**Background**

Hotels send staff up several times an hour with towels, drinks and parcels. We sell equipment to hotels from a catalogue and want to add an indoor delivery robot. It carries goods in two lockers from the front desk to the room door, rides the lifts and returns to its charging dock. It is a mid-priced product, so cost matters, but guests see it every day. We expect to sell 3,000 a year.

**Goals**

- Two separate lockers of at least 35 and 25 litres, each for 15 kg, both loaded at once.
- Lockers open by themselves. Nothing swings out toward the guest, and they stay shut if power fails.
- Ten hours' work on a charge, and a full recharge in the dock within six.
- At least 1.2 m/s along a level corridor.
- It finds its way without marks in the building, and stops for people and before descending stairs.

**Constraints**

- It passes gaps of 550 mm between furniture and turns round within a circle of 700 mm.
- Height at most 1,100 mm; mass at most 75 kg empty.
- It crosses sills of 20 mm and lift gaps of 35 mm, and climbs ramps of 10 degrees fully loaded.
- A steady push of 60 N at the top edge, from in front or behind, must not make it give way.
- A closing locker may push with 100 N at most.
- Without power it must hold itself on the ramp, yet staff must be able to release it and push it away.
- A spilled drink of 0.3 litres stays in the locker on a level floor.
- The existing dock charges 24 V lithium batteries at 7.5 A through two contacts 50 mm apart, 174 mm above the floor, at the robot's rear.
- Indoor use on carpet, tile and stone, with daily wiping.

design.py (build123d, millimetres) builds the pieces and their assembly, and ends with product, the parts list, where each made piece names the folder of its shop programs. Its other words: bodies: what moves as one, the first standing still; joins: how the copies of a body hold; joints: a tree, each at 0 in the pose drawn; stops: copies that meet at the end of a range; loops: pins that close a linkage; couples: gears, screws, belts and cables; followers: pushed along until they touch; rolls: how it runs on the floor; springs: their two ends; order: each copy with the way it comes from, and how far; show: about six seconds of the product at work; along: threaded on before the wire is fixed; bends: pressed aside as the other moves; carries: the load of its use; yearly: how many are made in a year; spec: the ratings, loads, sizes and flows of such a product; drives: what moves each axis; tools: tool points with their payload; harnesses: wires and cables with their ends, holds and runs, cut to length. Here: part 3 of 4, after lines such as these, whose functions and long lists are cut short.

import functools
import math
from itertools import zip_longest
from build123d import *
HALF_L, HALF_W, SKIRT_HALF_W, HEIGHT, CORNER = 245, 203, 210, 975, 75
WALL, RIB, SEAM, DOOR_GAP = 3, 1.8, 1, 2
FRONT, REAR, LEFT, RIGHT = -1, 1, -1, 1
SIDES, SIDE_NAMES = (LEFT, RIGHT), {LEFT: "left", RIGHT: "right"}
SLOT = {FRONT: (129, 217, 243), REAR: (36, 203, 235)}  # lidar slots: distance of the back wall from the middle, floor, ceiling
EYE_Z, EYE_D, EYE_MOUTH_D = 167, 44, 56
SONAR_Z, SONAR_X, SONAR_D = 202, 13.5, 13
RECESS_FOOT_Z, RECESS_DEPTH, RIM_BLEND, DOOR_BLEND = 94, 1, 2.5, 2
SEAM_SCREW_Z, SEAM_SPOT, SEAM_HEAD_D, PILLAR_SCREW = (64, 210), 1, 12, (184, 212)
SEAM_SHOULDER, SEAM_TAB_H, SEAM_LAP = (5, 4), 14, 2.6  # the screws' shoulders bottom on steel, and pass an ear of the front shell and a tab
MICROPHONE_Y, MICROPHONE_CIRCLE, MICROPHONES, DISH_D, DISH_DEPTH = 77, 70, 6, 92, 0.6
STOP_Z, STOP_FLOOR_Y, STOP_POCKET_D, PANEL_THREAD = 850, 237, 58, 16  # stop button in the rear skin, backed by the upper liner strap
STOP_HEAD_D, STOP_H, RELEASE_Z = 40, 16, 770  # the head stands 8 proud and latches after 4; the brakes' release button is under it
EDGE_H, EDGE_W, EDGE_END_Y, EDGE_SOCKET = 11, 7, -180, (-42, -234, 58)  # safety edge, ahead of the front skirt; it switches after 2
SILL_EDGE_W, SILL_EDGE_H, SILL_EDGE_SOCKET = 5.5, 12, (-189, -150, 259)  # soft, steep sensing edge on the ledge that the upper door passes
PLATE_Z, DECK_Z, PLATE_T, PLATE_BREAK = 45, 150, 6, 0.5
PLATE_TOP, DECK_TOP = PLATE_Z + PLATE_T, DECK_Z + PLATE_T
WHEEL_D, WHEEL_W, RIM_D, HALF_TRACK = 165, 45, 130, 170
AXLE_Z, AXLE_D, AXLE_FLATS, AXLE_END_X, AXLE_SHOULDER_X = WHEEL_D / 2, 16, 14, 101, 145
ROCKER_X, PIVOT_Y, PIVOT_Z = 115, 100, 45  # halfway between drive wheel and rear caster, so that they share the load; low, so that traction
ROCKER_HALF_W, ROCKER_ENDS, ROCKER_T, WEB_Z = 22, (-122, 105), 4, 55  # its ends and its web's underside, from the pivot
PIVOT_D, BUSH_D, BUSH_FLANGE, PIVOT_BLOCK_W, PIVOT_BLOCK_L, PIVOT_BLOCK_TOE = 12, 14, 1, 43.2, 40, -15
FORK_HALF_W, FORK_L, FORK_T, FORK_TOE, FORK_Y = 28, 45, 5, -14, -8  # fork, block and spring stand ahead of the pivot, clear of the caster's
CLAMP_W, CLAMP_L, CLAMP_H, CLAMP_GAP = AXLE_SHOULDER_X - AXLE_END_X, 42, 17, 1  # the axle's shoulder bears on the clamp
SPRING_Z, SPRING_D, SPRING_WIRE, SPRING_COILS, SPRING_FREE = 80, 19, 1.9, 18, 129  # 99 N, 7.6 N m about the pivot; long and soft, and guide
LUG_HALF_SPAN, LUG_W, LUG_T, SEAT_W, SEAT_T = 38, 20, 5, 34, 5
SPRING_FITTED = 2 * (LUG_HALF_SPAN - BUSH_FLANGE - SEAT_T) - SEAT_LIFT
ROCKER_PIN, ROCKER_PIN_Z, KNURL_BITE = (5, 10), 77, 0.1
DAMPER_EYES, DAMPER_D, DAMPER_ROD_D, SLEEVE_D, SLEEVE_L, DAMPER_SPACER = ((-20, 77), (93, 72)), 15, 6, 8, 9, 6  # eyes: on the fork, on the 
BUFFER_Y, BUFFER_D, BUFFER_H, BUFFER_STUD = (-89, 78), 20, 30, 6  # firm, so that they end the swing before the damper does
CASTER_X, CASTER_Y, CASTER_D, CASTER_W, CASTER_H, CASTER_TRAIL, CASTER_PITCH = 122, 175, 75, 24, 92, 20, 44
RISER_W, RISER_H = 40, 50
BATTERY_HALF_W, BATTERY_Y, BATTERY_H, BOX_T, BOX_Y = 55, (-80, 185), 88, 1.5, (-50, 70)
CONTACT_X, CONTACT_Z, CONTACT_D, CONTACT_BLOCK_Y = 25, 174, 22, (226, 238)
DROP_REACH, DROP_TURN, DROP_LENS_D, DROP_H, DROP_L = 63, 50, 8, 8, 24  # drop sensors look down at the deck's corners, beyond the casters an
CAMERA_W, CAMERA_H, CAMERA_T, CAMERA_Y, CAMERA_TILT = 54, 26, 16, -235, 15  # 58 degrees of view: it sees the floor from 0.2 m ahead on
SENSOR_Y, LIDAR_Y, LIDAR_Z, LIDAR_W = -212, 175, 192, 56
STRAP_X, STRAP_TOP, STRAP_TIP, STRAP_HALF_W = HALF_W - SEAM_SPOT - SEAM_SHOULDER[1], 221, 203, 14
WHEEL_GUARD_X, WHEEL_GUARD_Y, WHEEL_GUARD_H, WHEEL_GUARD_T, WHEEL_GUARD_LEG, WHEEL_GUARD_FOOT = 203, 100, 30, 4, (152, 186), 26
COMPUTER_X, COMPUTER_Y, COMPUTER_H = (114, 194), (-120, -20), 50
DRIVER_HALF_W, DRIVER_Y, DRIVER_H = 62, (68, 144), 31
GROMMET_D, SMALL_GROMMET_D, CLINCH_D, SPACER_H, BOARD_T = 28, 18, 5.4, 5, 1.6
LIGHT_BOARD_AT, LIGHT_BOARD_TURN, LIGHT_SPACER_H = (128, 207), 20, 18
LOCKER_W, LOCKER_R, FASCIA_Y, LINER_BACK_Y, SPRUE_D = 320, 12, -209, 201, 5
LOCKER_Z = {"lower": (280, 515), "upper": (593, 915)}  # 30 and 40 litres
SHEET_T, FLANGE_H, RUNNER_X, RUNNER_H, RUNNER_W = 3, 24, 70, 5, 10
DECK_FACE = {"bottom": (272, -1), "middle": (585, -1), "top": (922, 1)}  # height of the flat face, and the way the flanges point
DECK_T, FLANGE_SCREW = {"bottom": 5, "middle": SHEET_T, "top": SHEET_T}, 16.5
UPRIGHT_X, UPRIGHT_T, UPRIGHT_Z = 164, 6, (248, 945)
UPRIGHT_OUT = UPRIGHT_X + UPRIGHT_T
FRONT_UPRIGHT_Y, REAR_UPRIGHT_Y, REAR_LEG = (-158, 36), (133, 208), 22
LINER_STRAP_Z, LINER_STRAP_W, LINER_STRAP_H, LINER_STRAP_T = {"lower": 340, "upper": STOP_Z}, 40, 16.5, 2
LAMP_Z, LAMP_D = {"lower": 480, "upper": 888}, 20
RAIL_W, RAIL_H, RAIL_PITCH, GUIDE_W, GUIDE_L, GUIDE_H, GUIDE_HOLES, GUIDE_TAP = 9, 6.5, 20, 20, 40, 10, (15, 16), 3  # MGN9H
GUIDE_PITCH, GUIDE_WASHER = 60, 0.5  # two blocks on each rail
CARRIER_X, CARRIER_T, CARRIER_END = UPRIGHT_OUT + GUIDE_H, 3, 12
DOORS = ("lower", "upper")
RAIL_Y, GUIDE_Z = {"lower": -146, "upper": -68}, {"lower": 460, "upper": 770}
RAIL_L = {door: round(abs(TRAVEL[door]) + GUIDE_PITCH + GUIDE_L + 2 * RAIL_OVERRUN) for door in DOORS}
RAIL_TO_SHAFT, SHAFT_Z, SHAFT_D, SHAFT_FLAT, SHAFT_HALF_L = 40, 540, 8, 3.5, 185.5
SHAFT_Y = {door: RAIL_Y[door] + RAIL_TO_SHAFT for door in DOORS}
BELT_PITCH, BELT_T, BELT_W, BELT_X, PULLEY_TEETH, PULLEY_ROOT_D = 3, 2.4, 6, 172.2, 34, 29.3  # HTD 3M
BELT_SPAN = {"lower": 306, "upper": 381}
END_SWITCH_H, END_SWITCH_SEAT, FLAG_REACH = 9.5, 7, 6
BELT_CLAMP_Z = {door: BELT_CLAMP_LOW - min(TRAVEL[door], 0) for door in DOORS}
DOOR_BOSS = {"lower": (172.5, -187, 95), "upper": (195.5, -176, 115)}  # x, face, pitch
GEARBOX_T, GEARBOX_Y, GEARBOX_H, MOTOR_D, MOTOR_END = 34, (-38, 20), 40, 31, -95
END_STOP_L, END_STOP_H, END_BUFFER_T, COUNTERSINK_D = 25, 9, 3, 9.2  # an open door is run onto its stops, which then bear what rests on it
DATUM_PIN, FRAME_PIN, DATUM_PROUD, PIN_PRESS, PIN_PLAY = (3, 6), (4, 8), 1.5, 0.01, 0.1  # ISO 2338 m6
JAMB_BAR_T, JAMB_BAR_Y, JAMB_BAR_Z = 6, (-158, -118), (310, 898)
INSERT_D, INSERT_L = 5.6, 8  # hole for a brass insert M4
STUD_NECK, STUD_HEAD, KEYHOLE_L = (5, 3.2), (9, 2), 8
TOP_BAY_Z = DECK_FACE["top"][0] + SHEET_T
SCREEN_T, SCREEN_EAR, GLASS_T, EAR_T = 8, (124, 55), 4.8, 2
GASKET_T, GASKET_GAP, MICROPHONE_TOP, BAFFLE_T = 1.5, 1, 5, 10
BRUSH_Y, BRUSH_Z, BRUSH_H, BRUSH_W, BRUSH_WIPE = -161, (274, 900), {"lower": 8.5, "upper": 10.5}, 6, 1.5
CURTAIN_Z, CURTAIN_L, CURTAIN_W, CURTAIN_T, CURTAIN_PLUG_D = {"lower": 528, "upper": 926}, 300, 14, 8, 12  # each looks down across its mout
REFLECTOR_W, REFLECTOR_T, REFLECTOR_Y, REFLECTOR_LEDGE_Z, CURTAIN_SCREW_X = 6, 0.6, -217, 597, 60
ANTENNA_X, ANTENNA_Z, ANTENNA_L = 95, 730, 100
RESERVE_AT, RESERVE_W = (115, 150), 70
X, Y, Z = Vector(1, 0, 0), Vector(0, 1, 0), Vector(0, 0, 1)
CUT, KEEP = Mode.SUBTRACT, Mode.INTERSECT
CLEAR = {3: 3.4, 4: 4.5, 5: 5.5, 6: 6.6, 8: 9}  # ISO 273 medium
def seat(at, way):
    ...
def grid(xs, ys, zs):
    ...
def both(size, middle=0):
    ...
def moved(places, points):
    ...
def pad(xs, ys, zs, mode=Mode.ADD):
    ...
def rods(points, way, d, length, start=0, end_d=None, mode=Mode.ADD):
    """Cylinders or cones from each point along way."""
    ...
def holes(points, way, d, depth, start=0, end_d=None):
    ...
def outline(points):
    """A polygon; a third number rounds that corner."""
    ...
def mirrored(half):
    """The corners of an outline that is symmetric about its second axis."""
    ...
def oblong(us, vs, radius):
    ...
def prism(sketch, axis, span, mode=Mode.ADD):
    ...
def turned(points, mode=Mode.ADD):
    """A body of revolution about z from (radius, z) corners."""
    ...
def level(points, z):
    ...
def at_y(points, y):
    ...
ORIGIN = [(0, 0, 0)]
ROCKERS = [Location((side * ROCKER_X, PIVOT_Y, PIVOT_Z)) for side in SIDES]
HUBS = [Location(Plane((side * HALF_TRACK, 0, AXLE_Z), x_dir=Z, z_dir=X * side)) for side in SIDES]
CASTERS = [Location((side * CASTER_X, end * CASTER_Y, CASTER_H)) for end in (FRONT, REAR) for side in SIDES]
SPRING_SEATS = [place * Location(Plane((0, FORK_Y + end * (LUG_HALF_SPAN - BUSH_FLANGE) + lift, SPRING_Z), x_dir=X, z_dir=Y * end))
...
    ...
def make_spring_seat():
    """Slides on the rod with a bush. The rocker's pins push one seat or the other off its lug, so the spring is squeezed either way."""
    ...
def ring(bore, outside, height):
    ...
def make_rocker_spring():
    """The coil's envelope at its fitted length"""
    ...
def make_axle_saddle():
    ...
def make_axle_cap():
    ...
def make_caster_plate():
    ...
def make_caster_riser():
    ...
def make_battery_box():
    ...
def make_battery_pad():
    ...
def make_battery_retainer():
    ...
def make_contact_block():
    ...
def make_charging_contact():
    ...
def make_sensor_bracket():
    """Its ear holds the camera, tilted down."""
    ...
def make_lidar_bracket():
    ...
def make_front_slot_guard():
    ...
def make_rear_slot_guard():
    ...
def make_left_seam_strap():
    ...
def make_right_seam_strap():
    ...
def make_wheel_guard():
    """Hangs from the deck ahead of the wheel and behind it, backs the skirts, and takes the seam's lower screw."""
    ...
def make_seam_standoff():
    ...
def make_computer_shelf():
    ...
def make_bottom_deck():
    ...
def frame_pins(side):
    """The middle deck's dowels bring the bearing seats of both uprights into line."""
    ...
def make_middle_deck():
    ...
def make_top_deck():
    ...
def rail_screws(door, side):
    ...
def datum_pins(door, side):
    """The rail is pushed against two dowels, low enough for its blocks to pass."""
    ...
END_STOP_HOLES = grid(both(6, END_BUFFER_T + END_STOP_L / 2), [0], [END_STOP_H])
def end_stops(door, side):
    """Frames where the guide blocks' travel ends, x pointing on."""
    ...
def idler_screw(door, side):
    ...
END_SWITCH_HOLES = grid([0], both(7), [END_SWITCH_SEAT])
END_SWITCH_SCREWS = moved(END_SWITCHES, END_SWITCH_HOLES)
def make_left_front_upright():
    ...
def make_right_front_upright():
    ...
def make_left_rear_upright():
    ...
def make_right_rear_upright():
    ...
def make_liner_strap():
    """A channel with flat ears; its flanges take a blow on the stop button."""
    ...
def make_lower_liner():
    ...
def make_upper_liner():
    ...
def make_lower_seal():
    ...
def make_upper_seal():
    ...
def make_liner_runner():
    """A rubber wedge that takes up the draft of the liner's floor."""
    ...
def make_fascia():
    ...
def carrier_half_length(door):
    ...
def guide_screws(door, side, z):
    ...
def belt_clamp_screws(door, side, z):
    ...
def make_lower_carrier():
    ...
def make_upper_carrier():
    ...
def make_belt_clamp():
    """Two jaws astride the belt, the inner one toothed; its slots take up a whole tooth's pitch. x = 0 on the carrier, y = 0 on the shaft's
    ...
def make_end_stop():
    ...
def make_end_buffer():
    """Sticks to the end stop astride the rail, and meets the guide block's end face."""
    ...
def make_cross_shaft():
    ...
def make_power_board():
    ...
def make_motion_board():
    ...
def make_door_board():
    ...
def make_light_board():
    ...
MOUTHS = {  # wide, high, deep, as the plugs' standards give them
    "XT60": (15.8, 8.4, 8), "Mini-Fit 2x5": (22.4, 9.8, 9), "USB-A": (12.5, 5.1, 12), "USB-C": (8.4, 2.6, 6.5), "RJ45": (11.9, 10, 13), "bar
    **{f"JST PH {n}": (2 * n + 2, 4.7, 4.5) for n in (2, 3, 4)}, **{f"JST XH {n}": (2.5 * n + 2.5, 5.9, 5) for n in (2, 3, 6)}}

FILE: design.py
PORTS = {  # each unit's sockets: plug, middle of the mouth, way out, row of pins
    "Battery": {"power": ("XT60", (-10, BATTERY_Y[1], 68), Y, Z)},
    "Wheel driver": {name: (plug, (x, DRIVER_Y[0], 14), -Y, X)
                     for name, plug, x in (("left", "Mini-Fit 2x5", -48), ("power", "XT60", -22), ("enable", "JST PH 3", -5), ("can", "JST XH 3", 10), ("right", "Mini-Fit 2x5", 48))},
    "Navigation computer": {"network": ("RJ45", (181, COMPUTER_Y[1], 41), Y, X),
                            **{name: (plug, (COMPUTER_X[0], y, z), -X, Y) for name, plug, y, z in (
                                ("power", "barrel", -90, 14), ("serial", "JST PH 3", -30, 14), ("front lidar", "USB-A", -88, 34),
                                ("camera", "USB-A", -69, 34), ("service", "USB-A", -50, 34), ("rear lidar", "USB-A", -31, 34))}},
    "Lidar": {"data": ("USB-C", (LIDAR_W / 2, 0, 4), X, Y)},
    "Depth camera": {"data": ("USB-C", (CAMERA_W / 2, CAMERA_T / 2, 4), X, Z)},
    "Sonar": {"data": ("JST PH 4", (-23, -12.5, 0), -X, Z)},
    "Safety edge": {"loop": ("JST PH 2", EDGE_SOCKET, Y, X)},
    "Sill edge": {"loop": ("JST PH 2", SILL_EDGE_SOCKET, Y, X)},
    "Reserve battery": {"power": ("JST XH 2", (-RESERVE_W / 2, 20, 9), -X, Y)},
    "Charge socket": {"power": ("JST XH 2", (-5, 0, -16.5), -X, Y)},
    "Start button": {"contact": ("JST PH 2", (-5, 0, -16.5), -X, Y)},
    "Main switch": {"contact": ("JST XH 2", (-5, 0, -16.5), -X, Y)},
    "Stop button": {"contact": ("JST PH 3", (-5, 0, -16.5), -X, Y)},  # three ways, so that the plugs beside it do not fit
    "Release button": {"contact": ("JST PH 2", (-5, 0, -16.5), -X, Y)},
    "Drop sensor": {"data": ("JST PH 3", (0, -DROP_L, DROP_H / 2), -Y, X)},
    "Light curtain": {"data": ("JST PH 3", (0, 0, -WALL), -Z, X)},
    "Service socket": {"data": ("USB-C", (0, -5.5, -11), -Y, X)},
    "Door motor": {"power": ("JST XH 6", (-31, MOTOR_END + 6, 0), -X, Z)},
    "Locker lamp": {"power": ("JST PH 2", (-16, 0, 5), -X, Y)},
    "Screen computer": {"power": ("barrel", (-55, -10, 9), -X, Y), "router": ("USB-A", (55, -25, 9), X, Y),
                        "screen": ("USB-C", (-30, -35, 9), -Y, X), "sound": ("JST PH 2", (40, 35, 9), Y, X), "voice": ("JST PH 4", (-40, 35, 9), Y, X)},
    "Microphone array": {"data": ("JST PH 4", (0, MICROPHONE_CIRCLE / 2 + 6, 0), Y, X)},
    "Router": {"network": ("RJ45", (-19, 35, 9), Y, X), "data": ("USB-C", (0, 35, 9), Y, X), "left": ("SMA", (18, -35, 9), -Y, X), "right": ("SMA", (-6, -35, 9), -Y, X)},
    "Speaker": {"sound": ("JST PH 2", (0, -15, 9), -Y, X)},
    "Touchscreen": {"data": ("USB-C", (-30, 30, -SCREEN_T - 5), -X, Y)},
}


def sockets(name):
    for plug, at, out, row in PORTS[name].values():
        wide, high, deep = MOUTHS[plug]
        mouth = oblong(both(wide / 2), both(high / 2), high / 2 - 0.05 if plug in ("barrel", "SMA", "USB-C") else 0.4)
        face = Plane(at, x_dir=row, z_dir=out)
        extrude(face * mouth, amount=deep, dir=-out, mode=CUT)
        extrude(face.offset(-1) * oblong(both(wide / 2 - 1.8), both(high / 8), 0.3), amount=deep - 1, dir=-out)  # contacts


HUB_RATIO, HUB_BEARING_Z = 4.5, (-22.5, 12.5)
SUN_D, RING_GEAR_D, BRAKE_D, HUB_AXLE_D = 24, 108, 58, 16.95


def make_hub_stator():
    """Fixed axle with the wound core and the planet carrier; z points outward."""
    inner_end = AXLE_END_X - HALF_TRACK
    with BuildPart() as stator:
        rods(ORIGIN, Z, AXLE_D, -inner_end, start=inner_end)
        pad(both(AXLE_FLATS / 2), both(AXLE_D), (inner_end, 0), KEEP)
        with BuildSketch(Plane.XY.offset(-11)):
            Circle(48)
            with PolarLocations(42, 18):
                Rectangle(16, 3, mode=CUT)
        extrude(amount=11)
        holes(ORIGIN, -Z, BRAKE_D, 9.5)
        rods(ORIGIN, Z, HUB_AXLE_D, 47, start=AXLE_SHOULDER_X - HALF_TRACK)
        rods([place.position for place in PolarLocations((SUN_D + RING_GEAR_D) / 4, 3)], Z, (RING_GEAR_D - SUN_D) / 2 - 0.4, 6, start=4)
        rods(ORIGIN, Z, 80, 2, start=10)
    return stator.part


def make_hub_brake():
    """Coil, springs and lined armature inside the stator: without current it presses on the rotor's web with 2 N m, 9 at the wheel."""
    with BuildPart() as brake:
        turned([(HUB_AXLE_D / 2, -9.5), (BRAKE_D / 2, -9.5), (BRAKE_D / 2, 0.8), (20, 0.8), (20, 0), (HUB_AXLE_D / 2, 0)])
    return brake.part


def make_hub_rotor():
    """Magnet bell with the sun gear."""
    with BuildPart() as rotor:
        turned([(8.55, 1), (48.7, 1), (48.7, -11), (55, -11), (55, 3), (SUN_D / 2, 3), (SUN_D / 2, 9.8), (8.55, 9.8)])
    return rotor.part


def make_hub_shell():
    """Rim with the ring gear and both side covers."""
    rim, half = RIM_D / 2, WHEEL_W / 2
    with BuildPart() as shell:
        turned([(0, half + 1.5), (22, half + 1.5), (30, 19), (rim - 6, 19), (rim - 4, half - 1), (rim, half - 1), (rim, 1 - half), (rim - 4, 1 - half), (rim - 6, -19),
                (30, -19), (22, -half), (17.5, -half), (17.5, -12.5), (22, -12.5), (26, -16), (rim - 5, -16), (rim - 5, 4), (RING_GEAR_D / 2, 4), (RING_GEAR_D / 2, 10),
                (rim - 5, 10), (rim - 5, 16), (26, 16), (22, 12.5), (17.5, 12.5), (17.5, half), (0, half)])
        rods([place.position for place in PolarLocations(rim - 12, 6)], Z, 6, 2, start=19)
    return shell.part


def make_tyre():
    r, half = WHEEL_D / 2, WHEEL_W / 2
    tread = [(r - depth, z + step) for z in (-9, 7) for depth, step in ((0, 0), (2, 0), (2, 2), (0, 2))]
    with BuildPart() as tyre:
        turned([(RIM_D / 2, -half), (r, -half, 7), *tread, (r, half, 7), (RIM_D / 2, half)])
    return tyre.part


CASTER_AXLE = (0, CASTER_TRAIL, CASTER_D / 2 - CASTER_H)


def make_caster_top():
    with BuildPart() as top:
        prism(oblong(both(28), both(28), 5), Z, (-2.5, 0))
        rods(ORIGIN, -Z, 22, 9)
        rods(ORIGIN, -Z, 28, 3, start=7)
        holes(CASTER_SCREWS, Z, CLEAR[5], 2.5)
    return top.part


def make_caster_fork():
    _, trail, axle = CASTER_AXLE
    cheek = CASTER_W / 2 + 0.5
    with BuildPart() as fork:
        turned([(11.1, -2.7), (19, -2.7), (21, -5), (21, -14), (0, -14), (0, -10.1), (14.1, -10.1), (14.1, -6.9), (11.1, -6.9)])
        for side in SIDES:
            prism(outline([(-14, -12), (trail - 8, axle - 9, 7), (trail + 11, axle - 9, 7), (14, -12)]), X, (side * cheek, side * (cheek + 2.5)))
        rods([(-cheek - 4, trail, axle)], X, 8, 2 * cheek + 8)
    return fork.part


def make_caster_wheel():
    r, half = CASTER_D / 2, CASTER_W / 2
    with BuildPart() as wheel:
        turned([(4.05, -half), (11, -half), (13, 3 - half), (25, 3 - half), (27, -half), (r, -half, 6), (r, half, 6), (27, half), (25, half - 3), (13, half - 3), (11, half), (4.05, half)])
    return wheel.part


def make_pivot_bush():
    """Pressed in; the fork's leg or the bracket's lug keeps its flange from walking out."""
    bore, outside = PIVOT_D / 2 + 0.02, BUSH_D / 2 + 0.03
    with BuildPart() as bush:
        turned([(bore, BUSH_FLANGE), (10, BUSH_FLANGE), (10, 0), (outside, 0), (outside, -12), (bore, -12)])
    return bush.part


def damper_end(length):
    """An eye with its shank along z."""
    width = SLEEVE_L - 0.6
    rods([(-width / 2, 0, 0)], X, 14, width)
    rods(ORIGIN, Z, DAMPER_ROD_D, length)
    holes([(-width / 2, 0, 0)], X, SLEEVE_D + 0.1, width)


def make_damper_rod():
    with BuildPart() as rod:
        damper_end(74)
    return rod.part


def make_damper_body():
    with BuildPart() as body:
        damper_end(12)
        rods(ORIGIN, Z, DAMPER_D, 70, start=12)
        holes(ORIGIN, Z, DAMPER_ROD_D + 0.1, 60, start=22)
    return body.part


def buffer(d, height, thread, stud):
    with BuildPart() as stop:
        rods(ORIGIN, Z, d, height)
        fillet(stop.edges().sort_by(Axis.Z)[-1], d / 8)
        rods(ORIGIN, -Z, thread, stud)
    return stop.part


def d_bore(start, length):
    """The cross shaft's section along z, its flat toward -x."""
    with BuildPart() as shaft:
        rods(ORIGIN, Z, SHAFT_D + 0.04, length, start=start)
        pad((-SHAFT_D, -SHAFT_FLAT - 0.02), both(SHAFT_D), (start, start + length), CUT)
    return shaft.part


def make_door_motor():
    middle = -GEARBOX_T / 2
    with BuildPart() as motor:
        prism(oblong(GEARBOX_Y, both(GEARBOX_H / 2), 4), X, (-GEARBOX_T, 0))
        rods([(middle, GEARBOX_Y[0], 0)], -Y, MOTOR_D, 45)
        prism(oblong(both(14, middle), both(14), 8), Y, (MOTOR_END, MOTOR_END + 12))
        holes(ORIGIN, -X, 14.1, GEARBOX_T)
        holes(ORIGIN, -X, 30.2, 10.2, start=11.9)
        holes(MOTOR_SCREWS, X, CLEAR[4], GEARBOX_T)
        sockets("Door motor")
    return motor.part


def make_door_motor_output():
    with BuildPart() as hollow:
        rods(ORIGIN, Z, 14, GEARBOX_T - 1, start=0.5)
        rods(ORIGIN, Z, 30, 10, start=12)
        add(d_bore(0, GEARBOX_T), mode=CUT)
    return hollow.part


def make_bearing_outer():
    with BuildPart() as race:
        turned([(5.35, -4), (8, -4), (8, 0), (9, 0), (9, 1), (5.35, 1), (5.35, -0.45), (6.05, -0.45), (6.05, -2.55), (5.35, -2.55)])
    return race.part


def make_bearing_inner():
    with BuildPart() as race:
        turned([(SHAFT_D / 2, -4), (5.3, -4), (5.3, -2.5), (6, -2.5), (6, -0.5), (5.3, -0.5), (5.3, 1), (SHAFT_D / 2, 1)])
    return race.part


BELT_FACE, SET_SCREW_X = BELT_X - UPRIGHT_OUT, 182.3
PULLEY_RIM = [(17.5, 1.4), (17.5, BELT_FACE - 0.2), (PULLEY_ROOT_D / 2, BELT_FACE - 0.2), (PULLEY_ROOT_D / 2, BELT_FACE + BELT_W + 0.2), (17.5, BELT_FACE + BELT_W + 0.2), (17.5, 9)]


def make_drive_pulley():
    end = SHAFT_HALF_L - UPRIGHT_OUT
    with BuildPart() as pulley:
        turned([(SHAFT_D / 2 + 0.01, 1), (5.2, 1), (5.2, 1.4), *PULLEY_RIM, (8, 9), (8, end), (SHAFT_D / 2 + 0.01, end)])
        holes([(0, 0, SET_SCREW_X - UPRIGHT_OUT)], -X, 3, 9)
    return pulley.part


def make_idler_pulley():
    with BuildPart() as pulley:
        turned([(7.05, 1.4), *PULLEY_RIM, (7.05, 9), (7.05, 6.05), (9.05, 6.05), (9.05, 3.95), (7.05, 3.95)])
    return pulley.part


def make_idler_hub():
    with BuildPart() as hub:
        turned([(0, 0), (7, 0), (7, 4), (9, 4), (9, 6), (7, 6), (7, 9), (0, 9)])
        holes([(0, IDLER_THROW, 0)], Z, 4.2, 9)
        holes([(0, IDLER_THROW, IDLER_SEAT)], Z, 9, 3)
    return hub.part


def belt(door):
    """The teeth of belt and pulleys are not drawn: the belt's tips lie on the pulleys' roots"""
    with BuildPart() as loop:
        with BuildSketch(Plane.XY.offset(BELT_FACE)):
            with Locations((BELT_SPAN[door] / 2, 0)):
                SlotCenterToCenter(BELT_SPAN[door], PULLEY_ROOT_D + 2 * BELT_T)
                SlotCenterToCenter(BELT_SPAN[door], PULLEY_ROOT_D, mode=CUT)
        extrude(amount=BELT_W)
    return loop.part


def rail_section(play):
    half = RAIL_W / 2 + play
    return outline(mirrored([(half, 0), (half, 3.5), (half - 0.8, 4.5), (half, 5.5), (half, RAIL_H + play)]))


def rail(door):
    with BuildPart() as bar:
        prism(rail_section(0), X, (0, RAIL_L[door]))
        holes(grid(rail_holes(door), [0], [0]), Z, 3.5, RAIL_H)
        holes(grid(rail_holes(door), [0], [3]), Z, 6, RAIL_H)
    return bar.part


GUIDE_TAPS = grid(both(GUIDE_HOLES[1] / 2), both(GUIDE_HOLES[0] / 2), [GUIDE_H])


def make_guide_block():
    with BuildPart() as block:
        pad(both(GUIDE_L / 2), both(GUIDE_W / 2), (2, GUIDE_H))
        prism(rail_section(0.03), X, both(GUIDE_L), CUT)
        holes(GUIDE_TAPS, -Z, 3, GUIDE_TAP)
    return block.part


def make_end_switch():
    """It senses through the disc in the middle of its top."""
    with BuildPart() as sensor:
        prism(oblong(both(5), both(11), 1), Z, (0, END_SWITCH_H - 0.5))
        rods(ORIGIN, Z, 7, END_SWITCH_H)
        holes(END_SWITCH_HOLES, -Z, 3.2, END_SWITCH_SEAT)
        holes(END_SWITCH_HOLES, Z, 6.2, END_SWITCH_H)
    return sensor.part


def make_drop_sensor():
    with BuildPart() as sensor:
        prism(oblong(both(7), (-DROP_L, 6), 2), Z, (0, DROP_H))
        rods(ORIGIN, -Z, DROP_LENS_D, PLATE_T)
        holes(DROP_SCREW, -Z, 3.2, DROP_H)
        sockets("Drop sensor")
    return sensor.part


def make_light_curtain():
    """Its row of lenses looks along y. It answers only to light that the reflector has turned in polarisation, so the white panels beside the beams do not count."""
    with BuildPart() as bar:
        prism(oblong(both(CURTAIN_L / 2), both(CURTAIN_W / 2), 2), Z, (0, CURTAIN_T))
        rods(grid(range(-140, 141, 20), [CURTAIN_W / 2], [CURTAIN_T - 3]), Y, 4, 0.5)
        rods(ORIGIN, -Z, CURTAIN_PLUG_D, WALL)
        holes(CURTAIN_TAPS, Z, 3, CURTAIN_T - 1)
        sockets("Light curtain")
    return bar.part


def make_reflector():
    with BuildPart() as tape:
        pad(both(CURTAIN_L / 2), both(REFLECTOR_W / 2), (0, REFLECTOR_T))
    return tape.part


def make_battery():
    with BuildPart() as pack:
        prism(oblong(both(BATTERY_HALF_W), (0, BATTERY_H), 4), Y, BATTERY_Y)
        chamfer(pack.faces().filter_by(Axis.Y).edges(), 2)
        sockets("Battery")
    return pack.part


def make_wheel_driver():
    with BuildPart() as case:
        prism(oblong(both(DRIVER_HALF_W + 11), DRIVER_Y, 3), Z, (0, 2))
        pad(both(DRIVER_HALF_W), DRIVER_Y, (0, DRIVER_H))
        for x in range(-54, 55, 9):
            pad(both(2.5, x), DRIVER_Y, (DRIVER_H - 4, DRIVER_H), CUT)
        through_plate(0, 2, [(CLEAR[4], DRIVER_SCREWS)])
        sockets("Wheel driver")
    return case.part


def make_navigation_computer():
    with BuildPart() as case:
        prism(oblong(COMPUTER_X, COMPUTER_Y, 3), Z, (0, COMPUTER_H))
        for y in range(COMPUTER_Y[0] + 10, COMPUTER_Y[1] - 20, 8):
            pad(COMPUTER_X, both(2.5, y), (COMPUTER_H - 7, COMPUTER_H), CUT)
        holes(level(COMPUTER_SCREWS, 0), Z, 3, 7)
        sockets("Navigation computer")
    return case.part


def make_lidar():
    with BuildPart() as lidar:
        prism(oblong(both(LIDAR_W / 2), both(LIDAR_W / 2), 12), Z, (0, 20))
        turned([(0, 20), (25, 20), (24, 40, 3), (0, 40)])
        holes(level(LIDAR_SCREWS, 0), Z, 3, 6)
        sockets("Lidar")
    return lidar.part


SONAR_TAPS = [(x, 0, 0) for x, _, _ in SONAR_SCREWS]


def make_depth_camera():
    with BuildPart() as camera:
        prism(oblong(both(CAMERA_W / 2), both(CAMERA_H / 2), 3), Y, (0, CAMERA_T))
        rods(grid(both(9), [0], [0]), -Y, 12, 3)
        holes(CAMERA_TAPS, X, 3, 7)
        sockets("Depth camera")
    return camera.part


def make_sonar():
    with BuildPart() as sonar:
        prism(oblong(both(23), both(9), 2), Y, (-18, 0))
        rods(grid(both(SONAR_X), [0], [0]), -Y, SONAR_D - 0.8, SENSOR_Y + HALF_L - RECESS_DEPTH - 0.5)
        holes(SONAR_TAPS, -Y, 3, 7)
        sockets("Sonar")
    return sonar.part


def top_unit(name, width, length, screws):
    with BuildPart() as case:
        prism(oblong(both(width / 2), both(length / 2), 3), Z, (0, 18))
        for x, y, _ in screws:
            prism(oblong(both(6, x), both(6, y), 2), Z, (0, 2))
        through_plate(0, 2, [(CLEAR[3], screws)])
        sockets(name)
    return case.part


def make_microphone_array():
    with BuildPart() as array:
        rods([(0, 0, MICROPHONE_TOP)], -Z, MICROPHONE_CIRCLE + 12, 9)
        prism(oblong(both(51), both(5), 3), Z, (0, EAR_T))
        holes(level(microphone_ring(), MICROPHONE_TOP), -Z, 2, 1)
        holes(MICROPHONE_EARS, Z, 3.2, EAR_T)
        sockets("Microphone array")
    return array.part


def brush_strip(door):
    """Two of them narrow each slot; where a door's carrier holds the tips aside they are drawn short"""
    with BuildPart() as brush:
        pad((0, 2.5), both(BRUSH_W / 2), BRUSH_Z)
        pad((0, BRUSH_H[door]), both(0.5), BRUSH_Z)
        pad((BRUSH_H[door] - BRUSH_WIPE, BRUSH_H[door]), both(1), both(carrier_half_length(door) + 1, GUIDE_Z[door]), CUT)
    return brush.part


def make_antenna():
    """Stands upright inside the rear skin, clear of metal."""
    with BuildPart() as blade:
        prism(oblong(both(10), both(ANTENNA_L / 2), 4), Z, (0, 5))
    return blade.part


def panel_barrel(name, length):
    rods(ORIGIN, -Z, PANEL_THREAD, 9)
    prism(oblong(both(5), both(5.5), 1), Z, (-length, 0))
    sockets(name)


def push_button(name):
    with BuildPart() as button:
        turned([(0, 0), (9.5, 0), (8.5, 1.5), (6.5, 1.5), (6.5, 0.8), (6, 0.8), (6, 1.8), (0, 1.8)])
        panel_barrel(name, 21)
    return button.part


def make_main_switch():
    with BuildPart() as switch:
        prism(oblong(both(11), both(11), 2), Z, (0, 1.2))
        prism(oblong(both(8), both(8), 1.5), Z, (0, 2))
        panel_barrel("Main switch", 21)
    return switch.part


def make_service_socket():
    with BuildPart() as socket:
        prism(outline(mirrored([(3, -20, 2), (9.5, -14, 2), (9.5, 14, 2), (3, 20, 2)])), Z, (0, 1.5))
        rods(grid([0], both(15.5), [1.5]), Z, 4.5, 0.6, end_d=3)  # the bezel's screw heads
        panel_barrel("Service socket", 15)
        prism(oblong(both(1.28), both(4.17), 1.2), Z, (-5, 2), CUT)  # USB Type-C receptacle
    return socket.part


def make_charge_socket():
    with BuildPart() as socket:
        turned([(0, 0), (9.5, 0), (8.5, 1.5), (0, 1.5)])
        panel_barrel("Charge socket", 21)
        holes([(0, 0, 1.5)], -Z, 5.7, 10)  # barrel jack 5.5 x 2.5
        rods(ORIGIN, -Z, 2.5, 9)
    return socket.part


def make_stop_button():
    with BuildPart() as button:
        turned([(0, 0), (10, 0), (10, 3), (7, 3), (7, 8), (STOP_HEAD_D / 2, 8), (STOP_HEAD_D / 2, STOP_H - 1, 4), (0, STOP_H)])
        panel_barrel("Stop button", STOP_FLOOR_Y - STRAP_FACE_Y - 1.5)
    return button.part


def make_locker_lamp():
    with BuildPart() as lamp:
        prism(oblong(both(16), both(16), 4), Z, (0, 9))
        rods(ORIGIN, -Z, LAMP_D, WALL)
        sockets("Locker lamp")
    return lamp.part


def grommet(hole, panel):
    r = hole / 2
    with BuildPart() as sleeve:
        turned([(r - 1.5, -1.5, 1), (r + 2.5, -1.5), (r + 2.5, 0), (r, 0), (r, panel), (r + 2.5, panel), (r + 2.5, panel + 1.5), (r - 1.5, panel + 1.5, 1)])
    return sleeve.part


TIE_MOUNT_H = 4


def make_tie_mount():
    with BuildPart() as mount:
        prism(oblong(both(6.5), both(6.5), 1), Z, (0, 1.2))
        pad(both(4), both(2), (0, TIE_MOUNT_H))
        pad(both(2), both(2), (1.2, 2.8), CUT)
    return mount.part


# ---------------------------------------------------------------- fasteners
def hexagon(flats):
    with BuildSketch() as sketch:
        RegularPolygon(flats / 2, 6, major_radius=False)
    return sketch.sketch


HEADS = {"ISO7380": {3: (5.7, 1.65, 2), 4: (7.6, 2.2, 2.5), 5: (9.5, 2.75, 3), 6: (10.5, 3.3, 4), 8: (14, 4.4, 5)},  # across, high, key
         "ISO4762": {3: (5.5, 3, 2.5), 4: (7, 4, 3), 6: (10, 6, 5)},
         "TAPPING": {2.9: (5.5, 2.4, 2), 3.5: (6.6, 2.9, 2.5)}}


def screw(standard, d, length):
    r = d / 2
    tip = [(r, 0.8 * d - length), (0.1 * d, -length)] if standard == "TAPPING" else [(r, 0.12 * d - length), (0.38 * d, -length)]
    if standard == "LOW":
        head, high, key = [(d - 0.3, 0.9), (d, 0.6), (d, 0), (r, 0)], 0.9, 2
    elif standard == "SHOULDER":
        wide, neck, deep = SEAM_HEAD_D / 2, SEAM_SHOULDER[0] / 2, SEAM_SHOULDER[1]
        head, high, key = [(wide - 0.4, deep + SEAM_SPOT), (wide, deep + SEAM_SPOT - 0.4), (wide, deep), (neck, deep), (neck, 0), (r, 0)], deep + SEAM_SPOT, 2.5
    elif standard == "ISO10642":
        head, high, key = [(1.12 * d, 0), (r, -0.62 * d)], 0, 2.5
    elif standard == "ISO4026":
        head, high, key = [(r, 0)], 0, 1.5
    else:
        wide, high, key = HEADS[standard][d]
        crown = {"ISO7380": [(0.22 * wide, high), (0.45 * wide, 0.42 * high), (wide / 2, 0.15 * high)],
                 "ISO4762": [(0.45 * wide, high), (wide / 2, 0.9 * high)], "TAPPING": [(0.33 * wide, high), (wide / 2, 0.55 * high)]}[standard]
        head = [*crown, (wide / 2, 0), (r, 0)]
    with BuildPart() as bolt:
        turned([(0, high), *head, *tip, (0, -length)])
        prism(hexagon(key), Z, (high - 0.35 * d, high), CUT)
    return bolt.part


def nut(d, flats, height):
    with BuildPart() as hexnut:
        prism(hexagon(flats), Z, (0, height))
        holes(ORIGIN, Z, d, height)
    return hexnut.part


def make_clinch_nut():
    with BuildPart() as clinch:
        turned([(2, -0.9), (2.7, -0.9), (2.7, 0), (3.95, 0), (3.95, 2), (2, 2)])
    return clinch.part


def make_cover_stud():
    (neck, neck_l), (head, head_l) = STUD_NECK, STUD_HEAD
    with BuildPart() as stud:
        rods(ORIGIN, -Z, 4, 6)
        rods(ORIGIN, Z, neck, neck_l)
        rods(ORIGIN, Z, head, head_l, start=neck_l)
        prism(hexagon(2.5), Z, (neck_l, neck_l + head_l), CUT)
    return stud.part


def dowel(d, length):
    with BuildPart() as pin:
        rods(ORIGIN, Z, d, length)
        chamfer(pin.edges().filter_by(GeomType.CIRCLE), d / 10)
    return pin.part


def make_rocker_pin():
    """Its knurled head sinks flush into the flange, whose steel flows into an undercut; drawn as a plain band"""
    with BuildPart() as pin:
        add(dowel(*ROCKER_PIN))
        rods(ORIGIN, Z, ROCKER_PIN[0] + KNURL_BITE, ROCKER_T)
    return pin.part


def make_pivot_clip():
    with BuildPart() as clip:
        add(ring(9, 18.5, 1.1))
        pad((0, 10), both(3.8), (0, 1.1), CUT)
    return clip.part


def fixing(standard, d, length, *rows):
    """A set of like screws: rows of points, each with the way that its heads face."""
    return (standard, d, length), [seat(point, way) for points, way in rows for point in points]


# Metric screws are bought with a nylon locking patch (DIN 267-28), and listed by their plain standard
BUTTON, CAP, SUNK, TAPPING = "ISO7380", "ISO4762", "ISO10642", "TAPPING"
FIXINGS = {
    "riser": fixing(CAP, 6, 65, (level(RISER_BOLTS, DECK_TOP + 1.6), Z)),
    "pivot forks": fixing(CAP, 6, 16, (moved(ROCKERS, FORK_BOLTS), Z)),
    "wheel guards": fixing(BUTTON, 5, 10, (moved(STRAPS, WHEEL_GUARD_SCREWS), -Z)),
    "pillars": fixing(CAP, 4, 8, (at_y(PILLAR_SCREWS, SLOT[REAR][0] + 0.8), Y)),
    "base posts, foot": fixing(BUTTON, 8, 20, (BASE_POSTS, -Z)),
    "base posts, head": fixing(BUTTON, 8, 20, (level(BASE_POSTS, DECK_TOP), Z)),
    "tower posts, foot": fixing(BUTTON, 8, 20, (TOWER_POSTS, -Z)),
    "tower posts, head": fixing(BUTTON, 8, 20, (level(TOWER_POSTS, DECK_FACE["bottom"][0]), Z)),
    "battery box": fixing(BUTTON, 4, 8, (BOX_SCREWS, Z)),
    "hatch": fixing("LOW", 4, 8, (HATCH_SCREWS, Y)),
    "drop sensors": fixing(BUTTON, 3, 12, (moved(DROP_SENSORS, DROP_SCREW), Z)),
    "curtains": fixing(BUTTON, 3, 8, (CURTAIN_SCREWS, Y)),
    "contact block": fixing(BUTTON, 4, 16, (CONTACT_BLOCK_SCREWS, -Z)),
    "sensor bracket": fixing(BUTTON, 4, 8, (SENSOR_FOOT_SCREWS, Z)),
    "camera": fixing(BUTTON, 3, 8, (CAMERA_SCREWS, -X)),
    "sonar": fixing(BUTTON, 3, 8, (SONAR_SCREWS, Y)),
    "deck units": fixing(BUTTON, 4, 8, (moved(LIDARS, LIDAR_FOOT_SCREWS) + moved(STRAPS, STRAP_SCREWS) + SHELF_SCREWS + DRIVER_SCREWS, Z)),
    "computer": fixing(BUTTON, 3, 8, (COMPUTER_SCREWS, -Z)),
    "base boards": fixing(BUTTON, 3, 12, (BASE_BOARD_SCREWS, Z)),
    "light boards": fixing(BUTTON, 3, 25, (LIGHT_BOARD_SCREWS, Z)),
    "door board": fixing(BUTTON, 3, 10, (DOOR_BOARD_SCREWS, -Z)),
    "reserve battery": fixing(BUTTON, 3, 6, (RESERVE_SCREWS, -Z)),
    "skirt": fixing(BUTTON, 4, 8, (SKIRT_SCREWS[FRONT] + SKIRT_SCREWS[REAR], -Z)),
    "motors": fixing(CAP, 4, 40, (moved(MOTORS, MOTOR_SCREWS), -X)),
    "end switches": fixing(BUTTON, 3, 12, (END_SWITCH_SCREWS, -X)),
    "pulleys": fixing("ISO4026", 3, 4, ([(side * SET_SCREW_X, SHAFT_Y[door], SHAFT_Z - SHAFT_FLAT - 4) for door, side in DRIVE_SIDES], -Z)),
    "fascia": fixing(BUTTON, 4, 8, (FASCIA_SCREWS, -Y)),
    "top units": fixing(BUTTON, 3, 6, (TOP_UNIT_SCREWS, Z)),
    "screen": fixing(TAPPING, 2.9, 9.5, (SCREEN_SCREWS, -SCREEN_UP)),
    "microphones": fixing(TAPPING, 2.9, 9.5, (MICROPHONE_SCREWS, -Z)),
    "top cover": fixing(BUTTON, 4, 10, (COVER_SCREWS, -Z)),
    "liner straps": fixing(BUTTON, 4, 8, (grid(both(STRAP_END_X), [STRAP_FACE_Y], LINER_STRAP_Z.values()), Y)),
    "liners": fixing(TAPPING, 3.5, 9.5, (grid(both(LINER_SCREW_X), [STRAP_FACE_Y], LINER_STRAP_Z.values()), Y)),
    "rear skin": fixing(BUTTON, 4, 8, (REAR_SKIN_SCREWS, Y)),
}

for k, side in enumerate(SIDES):
    FIXINGS |= {
        ("axle", side): fixing(CAP, 6, 35, (moved([ROCKERS[k]], ROCKER_AXLE_BOLTS), Z)),
        ("pivot block", side): fixing(BUTTON, 6, 16, (moved([ROCKERS[k]], PIVOT_BOLTS), Z)),
        ("caster plate", side): fixing(CAP, 6, 12, (moved([ROCKERS[k] * Location((0, 0, 1.6))], ROCKER_CASTER_BOLTS), Z)),
        **{(eye, side): fixing(BUTTON, 6, length, ([point], -X * side)) for eye, length, point in zip(("damper rod", "damper body"), (20, 25), damper_eyes(side, -SLEEVE_L / 2))},
        ("seam", side): fixing("SHOULDER", 4, 5, (moved([STRAPS[k] * Location(-X * SEAM_SHOULDER[1])], SEAM_SCREWS), X * side)),
        **{(deck, side): fixing(BUTTON, 5, thickness + UPRIGHT_T + 1, (grid([side * (UPRIGHT_X - thickness)], DECK_SCREW_Y, [flange_line(deck)]), -X * side))
           for deck, thickness in DECK_T.items()},
        ("skin", side): fixing(BUTTON, 4, 30, (skin_screws(side), X * side)),
    }
    for door in DOORS:
        FIXINGS |= {
            ("rail", door, side): fixing(CAP, 3, 8, (rail_screws(door, side), X * side)),
            ("end stop", door, side): fixing(SUNK, 4, 16, (moved(end_stops(door, side), level(END_STOP_HOLES, END_STOP_H - 0.1)), X * side)),
            ("idler", door, side): fixing(BUTTON, 4, 12, ([idler_screw(door, side)], X * side)),
            ("guide", door, side): fixing(BUTTON, 3, 6, (guide_screws(door, side, GUIDE_Z[door]), X * side)),
            ("belt clamp", door, side): fixing(BUTTON, 3, 6, (belt_clamp_screws(door, side, BELT_CLAMP_Z[door]), X * side)),
            ("door", door, side): fixing(TAPPING, 2.9, 13, (at_y(door_bosses(door, side), DOOR_BOSS[door][1] + CARRIER_T), Y)),
        }
for k, end in enumerate((FRONT, REAR)):
    FIXINGS |= {
        ("lidar", end): fixing(BUTTON, 3, 6, (moved([LIDARS[k]], LIDAR_SCREWS), -Z)),
        ("retainer", end): fixing(BUTTON, 4, 8, (moved([RETAINERS[k]], RETAINER_SCREWS), Z)),
        ("slot", end): fixing(BUTTON, 4, 10, (SLOT_SCREWS[end], Y * end)),
    }
FIXINGS |= {("caster", k): fixing(BUTTON, 5, 10, (moved([place], CASTER_SCREWS), -Z)) for k, place in enumerate(CASTERS)}
CLINCH_NUTS = [  # host, place
    *((f"{deck.title()} deck-1", seat((x, FASCIA_Y + SHEET_T, z), Y)) for deck in ("middle", "top") for x, _, z in FASCIA_SCREWS if z == flange_line(deck)),
    *((f"Liner strap-{n}", seat((x, REAR_UPRIGHT_Y[1], z), -Y)) for n, z in enumerate(LINER_STRAP_Z.values(), 1) for x in both(REAR_SKIN_SCREW_X)),
]


def screw_name(standard, d, length):
    kind = {BUTTON: "Button screw M", CAP: "Cap screw M", TAPPING: "Tapping screw ", SUNK: "Countersunk screw M", "ISO4026": "Set screw M", "LOW": "Seam screw M", "SHOULDER": "Shoulder screw M"}[standard]
    return f"{kind}{d}x{length}"


def screws(*size):
    piece = screw(*size)
    return [place * piece for kind, places in FIXINGS.values() if kind == size for place in places]


def fixed(key):
    """The names of the screws of one set."""
    size, places = FIXINGS[key]
    earlier = list(FIXINGS)[:list(FIXINGS).index(key)]
    first = 1 + sum(len(FIXINGS[other][1]) for other in earlier if FIXINGS[other][0] == size)
    return copies(screw_name(*size), *range(first, first + len(places)))


def copies(name, *numbers):
    return [f"{name}-{number}" for number in numbers]


def each(places, piece):
    return [place * piece for place in places]


def standing(points, way):
    return [seat(point, way) for point in points]


# ---------------------------------------------------------------- cable tie mounts: host, place, up, along
def on_deck(x, y, along):
    return "Chassis deck-1", (x, y, DECK_TOP), Z, along


def under_deck(name, x, y, along):
    return f"{name.title()} deck-1", (x, y, DECK_FACE[name][0] - DECK_T[name]), -Z, along


def up_tower(side, z, y=24):
    return f"{SIDE_NAMES[side].title()} front upright-1", (side * UPRIGHT_OUT, y, z), X * side, Z


TIE_FROM, TIE_PITCH = 325, 135
TIES = {
    **{f"{SIDE_NAMES[side]} {name}": on_deck(side * x, y, along) for side in SIDES
       for name, x, y, along in (("wheel", 72, -28, Y), ("lights", 98, -8, X), ("front light", 116, -140, Y), ("rear light", 116, 120, Y))},
    "charge rear": on_deck(-62, 168, Y), "charge side": on_deck(-96, 68, Y), "rear lidar": on_deck(96, 72, Y),
    "front lidar": on_deck(70, -140, Y), "camera": on_deck(56, -144, Y), "sonar": on_deck(-62, -120, Y), "panel": on_deck(-98, -50, X),
    "edge": ("Base plate-1", (-16, -160, PLATE_TOP), Z, Y),
    **{f"battery {name}": ("Chassis deck-1", (x, y, DECK_Z), -Z, Y) for name, x, y in (("rear", -63, 180), ("middle", -63, 110), ("front", -64, -18))},
    "service": under_deck("bottom", -65, -50, X),
    "trunk base": ("Left seam strap-1", (-152, 0, STRAP_TOP), Z, X),
    "trunk top": under_deck("middle", -115, 72, X), "top supply": under_deck("middle", -115, 100, X),
    **{f"{SIDE_NAMES[side]} {n}": up_tower(side, TIE_FROM + (n - 1) * TIE_PITCH) for side, numbers in ((LEFT, (1, 2, 4, 5)), (RIGHT, (1, 2, 3, 4, 5))) for n in numbers},
    **{f"{door} switch {n}": up_tower(LEFT, z, SHAFT_Y[door]) for door in DOORS for n, z in ((1, 625), (2, 740))},
    **{f"{door} slot": under_deck("middle", -143, SHAFT_Y[door], X) for door in DOORS},
    "switches": under_deck("middle", -85, -40, Y), "motor front": under_deck("middle", 100, -140, Y), "motor rear": under_deck("middle", 90, 0, Y),
    "curtains rear": under_deck("middle", 0, -15, Y), "curtains front": under_deck("middle", 0, -135, Y),
    "lamps": under_deck("middle", -36, 180, Y), "stop": under_deck("middle", 41, 180, Y),
    **{f"{name} {n}": ("Upper liner-1", (x, LINER_BACK_Y, z), Y, Z) for name, x in (("upper lamp", -40), ("stop lead", 40)) for n, z in ((1, 660), (2, 780))},
    "antenna": ("Rear skin-1", (-40, HALF_L - WALL, 900), -Y, X),
    "cable rear": under_deck("bottom", 40, 150, Y), "cable front": under_deck("bottom", 40, 10, Y),
    "sill 1": ("Left front upright-1", (-UPRIGHT_OUT, -85, 268), -X, Y), "sill 2": up_tower(LEFT, TIE_FROM + 10, -10), "sill 3": up_tower(LEFT, TIE_FROM + TIE_PITCH, -10),
    "sill top": under_deck("middle", -125, 50, X), "curtain rise": under_deck("middle", -135, 120, X),
    **{f"curtain {n}": ("Left rear upright-1", (-UPRIGHT_OUT, 142, 480 + n * TIE_PITCH), -X, Z) for n in (1, 2, 3)},
    **{f"curtain {name}": ("Top deck-1", (x, y, TOP_BAY_Z), Z, along) for name, x, y, along in (("side", -145, 10, Y), ("corner", -145, -110, Y), ("front", -60, -150, X))},
}

if __name__ == "__main__":
    shaft_ends = [on_upright(side, SHAFT_Y[door], SHAFT_Z) for door, side in DRIVE_SIDES]
    idlers = [on_upright(side, SHAFT_Y[door], SHAFT_Z + BELT_SPAN[door]) for door, side in DRIVE_SIDES]
    rails = [on_upright(side, RAIL_Y[door], RAIL_Z[door][0]) for door, side in DRIVE_SIDES]
    carriers = [Location((0, 0, GUIDE_Z[door]), (0, 90 - 90 * side, 0)) for door, side in DRIVE_SIDES]
    pins = [Location(Plane((side * (ROCKER_X - FORK_HALF_W), PIVOT_Y, PIVOT_Z), x_dir=Y, z_dir=X * side)) for side in SIDES]
    spring_rods = [place * Location(Plane((0, FORK_Y - ROD_GRIP / 2, SPRING_Z), x_dir=Z, z_dir=Y)) for place in ROCKERS]
    clips = [place * Location((0, 0, grip + PIN_GROOVE[1] + 0.05)) for places, grip in ((pins, PIN_GRIP), (spring_rods, ROD_GRIP)) for place in places]
    damper_spacers = [seat(damper_eyes(side, SLEEVE_L / 2 + k * DAMPER_SPACER)[eye], X * side) for side in SIDES for eye, k in ((0, 0), (1, 0), (1, 1))]
    brushes = [Location((side * x, BRUSH_Y, 0), (0, 0, 90 - 90 * side * way)) for x, way in ((HALF_W - WALL, -1), (UPRIGHT_OUT, 1)) for side in SIDES]
    assembly = Compound(children=[
        Location() * make_chassis_deck(),  # Chassis deck-1
        Location() * make_base_plate(),  # Base plate-1
        *each(standing(level(BASE_POSTS, PLATE_TOP), Z), make_base_post()),  # Base post
        *each([Location(point) for point in level(TOWER_POSTS, DECK_TOP)], make_tower_post()),  # Tower post
        *each(ROCKERS, make_rocker()),  # Rocker
        *each(ROCKERS, make_pivot_fork()),  # Pivot fork
        *each(ROCKERS, make_pivot_block()),  # Pivot block
        *each([place * seat((side * PIVOT_BLOCK_W / 2, 0, 0), X * side) for place in ROCKERS for side in SIDES] + SPRING_SEATS, make_pivot_bush()),  # Pivot bush
        *each(pins, make_pivot_pin()),  # Pivot pin
        *each(clips, make_pivot_clip()),  # Pivot clip
        *each(ROCKERS, make_spring_bracket()),  # Spring bracket
        *each(spring_rods, make_spring_rod()),  # Spring rod
        *each(SPRING_SEATS, make_spring_seat()),  # Spring seat
        *each([place * Location((0, 0, -SEAT_T - SPRING_FITTED)) for place in SPRING_SEATS[1::2]], make_rocker_spring()),  # Rocker spring
        *each([place * seat(point, -X * side) for place in ROCKERS for side in SIDES for point in ROCKER_PINS[side]], make_rocker_pin()),  # Rocker pin
        *each([Location(Plane(damper_eyes(side)[0], x_dir=X, z_dir=DAMPER_WAY)) for side in SIDES], make_damper_rod()),  # Damper rod
        *each([Location(Plane(damper_eyes(side)[1], x_dir=X, z_dir=-DAMPER_WAY)) for side in SIDES], make_damper_body()),  # Damper body
        *each([seat(point, X * side) for side in SIDES for point in damper_eyes(side, -SLEEVE_L / 2)], ring(6.1, SLEEVE_D, SLEEVE_L)),  # Damper sleeve
        *each(damper_spacers, ring(6.4, 14, DAMPER_SPACER)),  # Damper spacer
        *each(standing(BUFFERS, -Z), buffer(BUFFER_D, BUFFER_H, BUFFER_STUD, PLATE_T)),  # Rocker buffer
        *each([place * Location((CLAMP_X, 0, AXLE_Z + CLAMP_GAP / 2), (180, 0, 0)) for place in STRAPS], make_axle_saddle()),  # Axle saddle
        *each([place * Location((CLAMP_X, 0, AXLE_Z - CLAMP_GAP / 2)) for place in STRAPS], make_axle_cap()),  # Axle cap
        *each(HUBS, make_hub_stator()),  # Hub stator
        *each(HUBS, make_hub_brake()),  # Hub brake
        *each(HUBS, make_hub_rotor()),  # Hub rotor
        *each(HUBS, make_hub_shell()),  # Hub shell
        *each([place * Location((0, 0, z)) for place in HUBS for z in HUB_BEARING_Z], ring(17, 35, 10)),  # Hub bearing
        *each(HUBS, make_tyre()),  # Tyre
        *each([place * turn for place, turn in zip(CASTERS, 2 * STRAPS)], make_caster_plate()),  # Caster plate
        *each([Location((x, -CASTER_Y, DECK_Z - RISER_H / 2)) for x in both(ROCKER_X)], make_caster_riser()),  # Caster riser
        *each(CASTERS, make_caster_top()),  # Caster top
        *each(CASTERS, make_caster_fork()),  # Caster fork
        *each([place * seat(CASTER_AXLE, X) for place in CASTERS], make_caster_wheel()),  # Caster wheel
        BATTERY_PLACE * make_battery(),  # Battery-1
        BATTERY_PLACE * make_battery_box(),  # Battery box-1
        Location((0, sum(BOX_Y) / 2, PLATE_TOP + BATTERY_H - 1)) * make_battery_pad(),  # Battery pad-1
        *each(RETAINERS, make_battery_retainer()),  # Battery retainer
        Location() * make_contact_block(),  # Contact block-1
        *each(standing(CONTACTS, -Y), make_charging_contact()),  # Charging contact
        Location() * make_sensor_bracket(),  # Sensor bracket-1
        CAMERA_PLACE * make_depth_camera(),  # Depth camera-1
        SONAR_PLACE * make_sonar(),  # Sonar-1
        *each(DROP_SENSORS, make_drop_sensor()),  # Drop sensor
        *each([place * Location((0, 0, DECK_TOP - LIDAR_Z)) for place in LIDARS], make_lidar_bracket()),  # Lidar bracket
        *each(LIDARS, make_lidar()),  # Lidar
        Location() * make_left_seam_strap(),  # Left seam strap-1
        Location() * make_right_seam_strap(),  # Right seam strap-1
        *each(STRAPS, make_wheel_guard()),  # Wheel guard
        *each([place * seat((WHEEL_GUARD_X, 0, SEAM_SCREW_Z[0]), -X) for place in STRAPS], make_seam_standoff()),  # Seam standoff
        Location() * make_computer_shelf(),  # Computer shelf-1
        COMPUTER_PLACE * make_navigation_computer(),  # Navigation computer-1
        DRIVER_PLACE * make_wheel_driver(),  # Wheel driver-1
        POWER_PLACE * make_power_board(),  # Power board-1
        MOTION_PLACE * make_motion_board(),  # Motion board-1
        DOOR_BOARD_PLACE * make_door_board(),  # Door board-1
        *each(LIGHT_PLACES, make_light_board()),  # Light board
        *each(standing(level(BASE_BOARD_SCREWS, DECK_TOP) + level(DOOR_BOARD_SCREWS, DOOR_BOARD_PLACE.position.Z), Z), ring(3.2, 6, SPACER_H)),  # Board spacer
        *each(standing(level(LIGHT_BOARD_SCREWS, DECK_TOP), Z), ring(3.2, 6, LIGHT_SPACER_H)),  # Light spacer
        *each(standing(GROMMETS, Z), grommet(GROMMET_D, PLATE_T)),  # Grommet
        *each(standing(SMALL_GROMMETS, -X), grommet(SMALL_GROMMET_D, UPRIGHT_T)),  # Small grommet
        *each([Location(Plane(at, x_dir=along, z_dir=up)) for _, at, up, along in TIES.values()], make_tie_mount()),  # Tie mount
        Location() * make_bottom_deck(),  # Bottom deck-1
        Location() * make_middle_deck(),  # Middle deck-1
        Location() * make_top_deck(),  # Top deck-1
        Location() * make_left_front_upright(),  # Left front upright-1
        Location() * make_right_front_upright(),  # Right front upright-1
        Location() * make_left_rear_upright(),  # Left rear upright-1
        Location() * make_right_rear_upright(),  # Right rear upright-1
        *each([seat(point, -X * side) for side in SIDES for point in frame_pins(side)], dowel(*FRAME_PIN)),  # Frame dowel
        *each([seat(point, -X * side) for door, side in DRIVE_SIDES for point in datum_pins(door, side)], dowel(*DATUM_PIN)),  # Rail dowel
        *each(rails[:2], rail("lower")),  # Lower rail
        *each(rails[2:], rail("upper")),  # Upper rail
        *each([on_upright(side, RAIL_Y[door], z) for door, side in DRIVE_SIDES for z in both(GUIDE_PITCH / 2, GUIDE_Z[door])], make_guide_block()),  # Guide block
        *each([place for drive in DRIVE_SIDES for place in end_stops(*drive)], make_end_stop()),  # End stop
        *each([place for drive in DRIVE_SIDES for place in end_stops(*drive)], make_end_buffer()),  # End buffer
        *each(MOTORS, make_door_motor()),  # Door motor
        *each([Location(Plane(place.position, x_dir=Z, z_dir=-X)) for place in MOTORS], make_door_motor_output()),  # Door motor output
        *each([Location((0, SHAFT_Y[door], SHAFT_Z)) for door in DOORS], make_cross_shaft()),  # Cross shaft
        *each(shaft_ends, make_bearing_outer()),  # Bearing outer ring
        *each(shaft_ends, make_bearing_inner()),  # Bearing inner ring
        *each(shaft_ends, make_drive_pulley()),  # Drive pulley
        *each(idlers, make_idler_pulley()),  # Idler pulley
        *each(idlers, make_idler_hub()),  # Idler hub
        *each(shaft_ends[:2], belt("lower")),  # Lower belt
        *each(shaft_ends[2:], belt("upper")),  # Upper belt
        *each(END_SWITCHES, make_end_switch()),  # End switch
        *each(carriers[:2], make_lower_carrier()),  # Lower carrier
        *each(carriers[2:], make_upper_carrier()),  # Upper carrier
        *each([Location((side * (CARRIER_X + CARRIER_T), SHAFT_Y[door], BELT_CLAMP_Z[door]), (0, 90 - 90 * side, 0)) for door, side in DRIVE_SIDES], make_belt_clamp()),  # Belt clamp
        Location() * make_fascia(),  # Fascia-1
        *each(CURTAINS, make_light_curtain()),  # Light curtain
        *each(REFLECTORS, make_reflector()),  # Reflector
        Location() * make_lower_seal(),  # Lower seal-1
        Location() * make_upper_seal(),  # Upper seal-1
        Location() * make_lower_liner(),  # Lower liner-1
        Location() * make_upper_liner(),  # Upper liner-1
        *each([Location((x, FASCIA_Y, LOCKER_Z[door][0] - WALL - RUNNER_H)) for door in DOORS for x in both(RUNNER_X)], make_liner_runner()),  # Liner runner
        *each([Location((0, REAR_UPRIGHT_Y[1], LINER_STRAP_Z[door]), (-90, 0, 0)) for door in DOORS], make_liner_strap()),  # Liner strap
        *each(LAMPS, make_locker_lamp()),  # Locker lamp
        TOP_UNITS[0] * top_unit("Screen computer", 110, 70, ANDROID_SCREWS),  # Screen computer-1
        TOP_UNITS[1] * top_unit("Router", 60, 70, ROUTER_SCREWS),  # Router-1
        TOP_UNITS[2] * top_unit("Speaker", 70, 30, SPEAKER_SCREWS),  # Speaker-1
        RESERVE_PLACE * top_unit("Reserve battery", RESERVE_W, RESERVE_W, RESERVE_EARS),  # Reserve battery-1
        *each(ANTENNAS, make_antenna()),  # Antenna
        Location() * make_front_shell(),  # Front shell-1
        Location() * make_rear_shell(),  # Rear shell-1
        Location() * make_battery_hatch(),  # Battery hatch-1
        Location() * make_front_slot_guard(),  # Front slot guard-1
        Location() * make_rear_slot_guard(),  # Rear slot guard-1
        *each(STRAPS[::-1], make_left_diffuser()),  # Left diffuser
        *each(STRAPS[::-1], make_right_diffuser()),  # Right diffuser
        seat((0, WALL - HALF_L, EYE_Z), Y) * make_camera_window(),  # Camera window-1
        Location() * make_safety_edge(),  # Safety edge-1
        Location() * make_sill_edge(),  # Sill edge-1
        FITTINGS[0] * push_button("Start button"),  # Start button-1
        FITTINGS[1] * make_main_switch(),  # Main switch-1
        FITTINGS[2] * make_service_socket(),  # Service socket-1
        STOP_PLACE * make_stop_button(),  # Stop button-1
        RELEASE_PLACE * push_button("Release button"),  # Release button-1
        CHARGE_PLACE * make_charge_socket(),  # Charge socket-1
        *each([place * Location((0, 0, -WALL - 3)) for place in (*FITTINGS, STOP_PLACE, RELEASE_PLACE, CHARGE_PLACE)], nut(PANEL_THREAD, 19, 3)),  # Panel nut
        Location() * make_lower_door(),  # Lower door-1
        Location() * make_upper_door(),  # Upper door-1
        Location() * make_left_skin(),  # Left skin-1
        Location() * make_right_skin(),  # Right skin-1
        *each([Location((x, 0, 0)) for x in both(HALF_W - WALL - JAMB_BAR_T / 2)], make_jamb_bar()),  # Jamb bar
        *each(brushes[:2], brush_strip("upper")),  # Brush strip
        *each(brushes[2:], brush_strip("lower")),  # Inner brush strip
        *each([Location((0, FRONT_UPRIGHT_Y[0] + BAFFLE_T / 2, 0)) * place for place in STRAPS], make_baffle()),  # Baffle
        Location() * make_rear_skin(),  # Rear skin-1
        Location() * make_top_cover(),  # Top cover-1
        MICROPHONE_PLACE * make_microphone_array(),  # Microphone array-1
        *each([MICROPHONE_PLACE * Location(point + Z * MICROPHONE_TOP) for point in microphone_ring()], make_microphone_gasket()),  # Microphone gasket
        SCREEN_PLACE * make_screen_gasket(),  # Screen gasket-1
        SCREEN_PLACE * make_touchscreen(),  # Touchscreen-1
        *each([place for _, place in CLINCH_NUTS], make_clinch_nut()),  # Clinch nut
        *each(standing(HATCH_INSERTS, -Y) + standing(COVER_INSERTS, Z), ring(4, INSERT_D + 0.08, INSERT_L)),  # Threaded insert
        *each(standing(COVER_INSERTS[:2], -Z), make_cover_stud()),  # Cover stud

        *each(standing(at_y(CONTACTS, CONTACT_BLOCK_Y[0]) + at_y(CONTACTS, CONTACT_BLOCK_Y[0] - 3.3), -Y), nut(5, 8, 2.5)),  # Contact nut
        *each(standing(RISER_BOLTS + moved(ROCKERS, ROCKER_CASTER_BOLTS), Z), ring(6.4, 12, 1.6)),  # Washer M6
        *each(standing(PILLAR_SCREWS, Y), ring(4.3, 9, 0.8)),  # Washer M4
        *each([place * Location((0, 0, -GUIDE_WASHER)) for drive in DRIVE_SIDES for place in FIXINGS[("guide", *drive)][1]], ring(3.2, 7, GUIDE_WASHER)),  # Washer M3
        *screws(BUTTON, 3, 6),  # Button screw M3x6
        *screws(BUTTON, 3, 8),  # Button screw M3x8
        *screws(BUTTON, 3, 10),  # Button screw M3x10
        *screws(BUTTON, 3, 12),  # Button screw M3x12
        *screws(BUTTON, 3, 25),  # Button screw M3x25
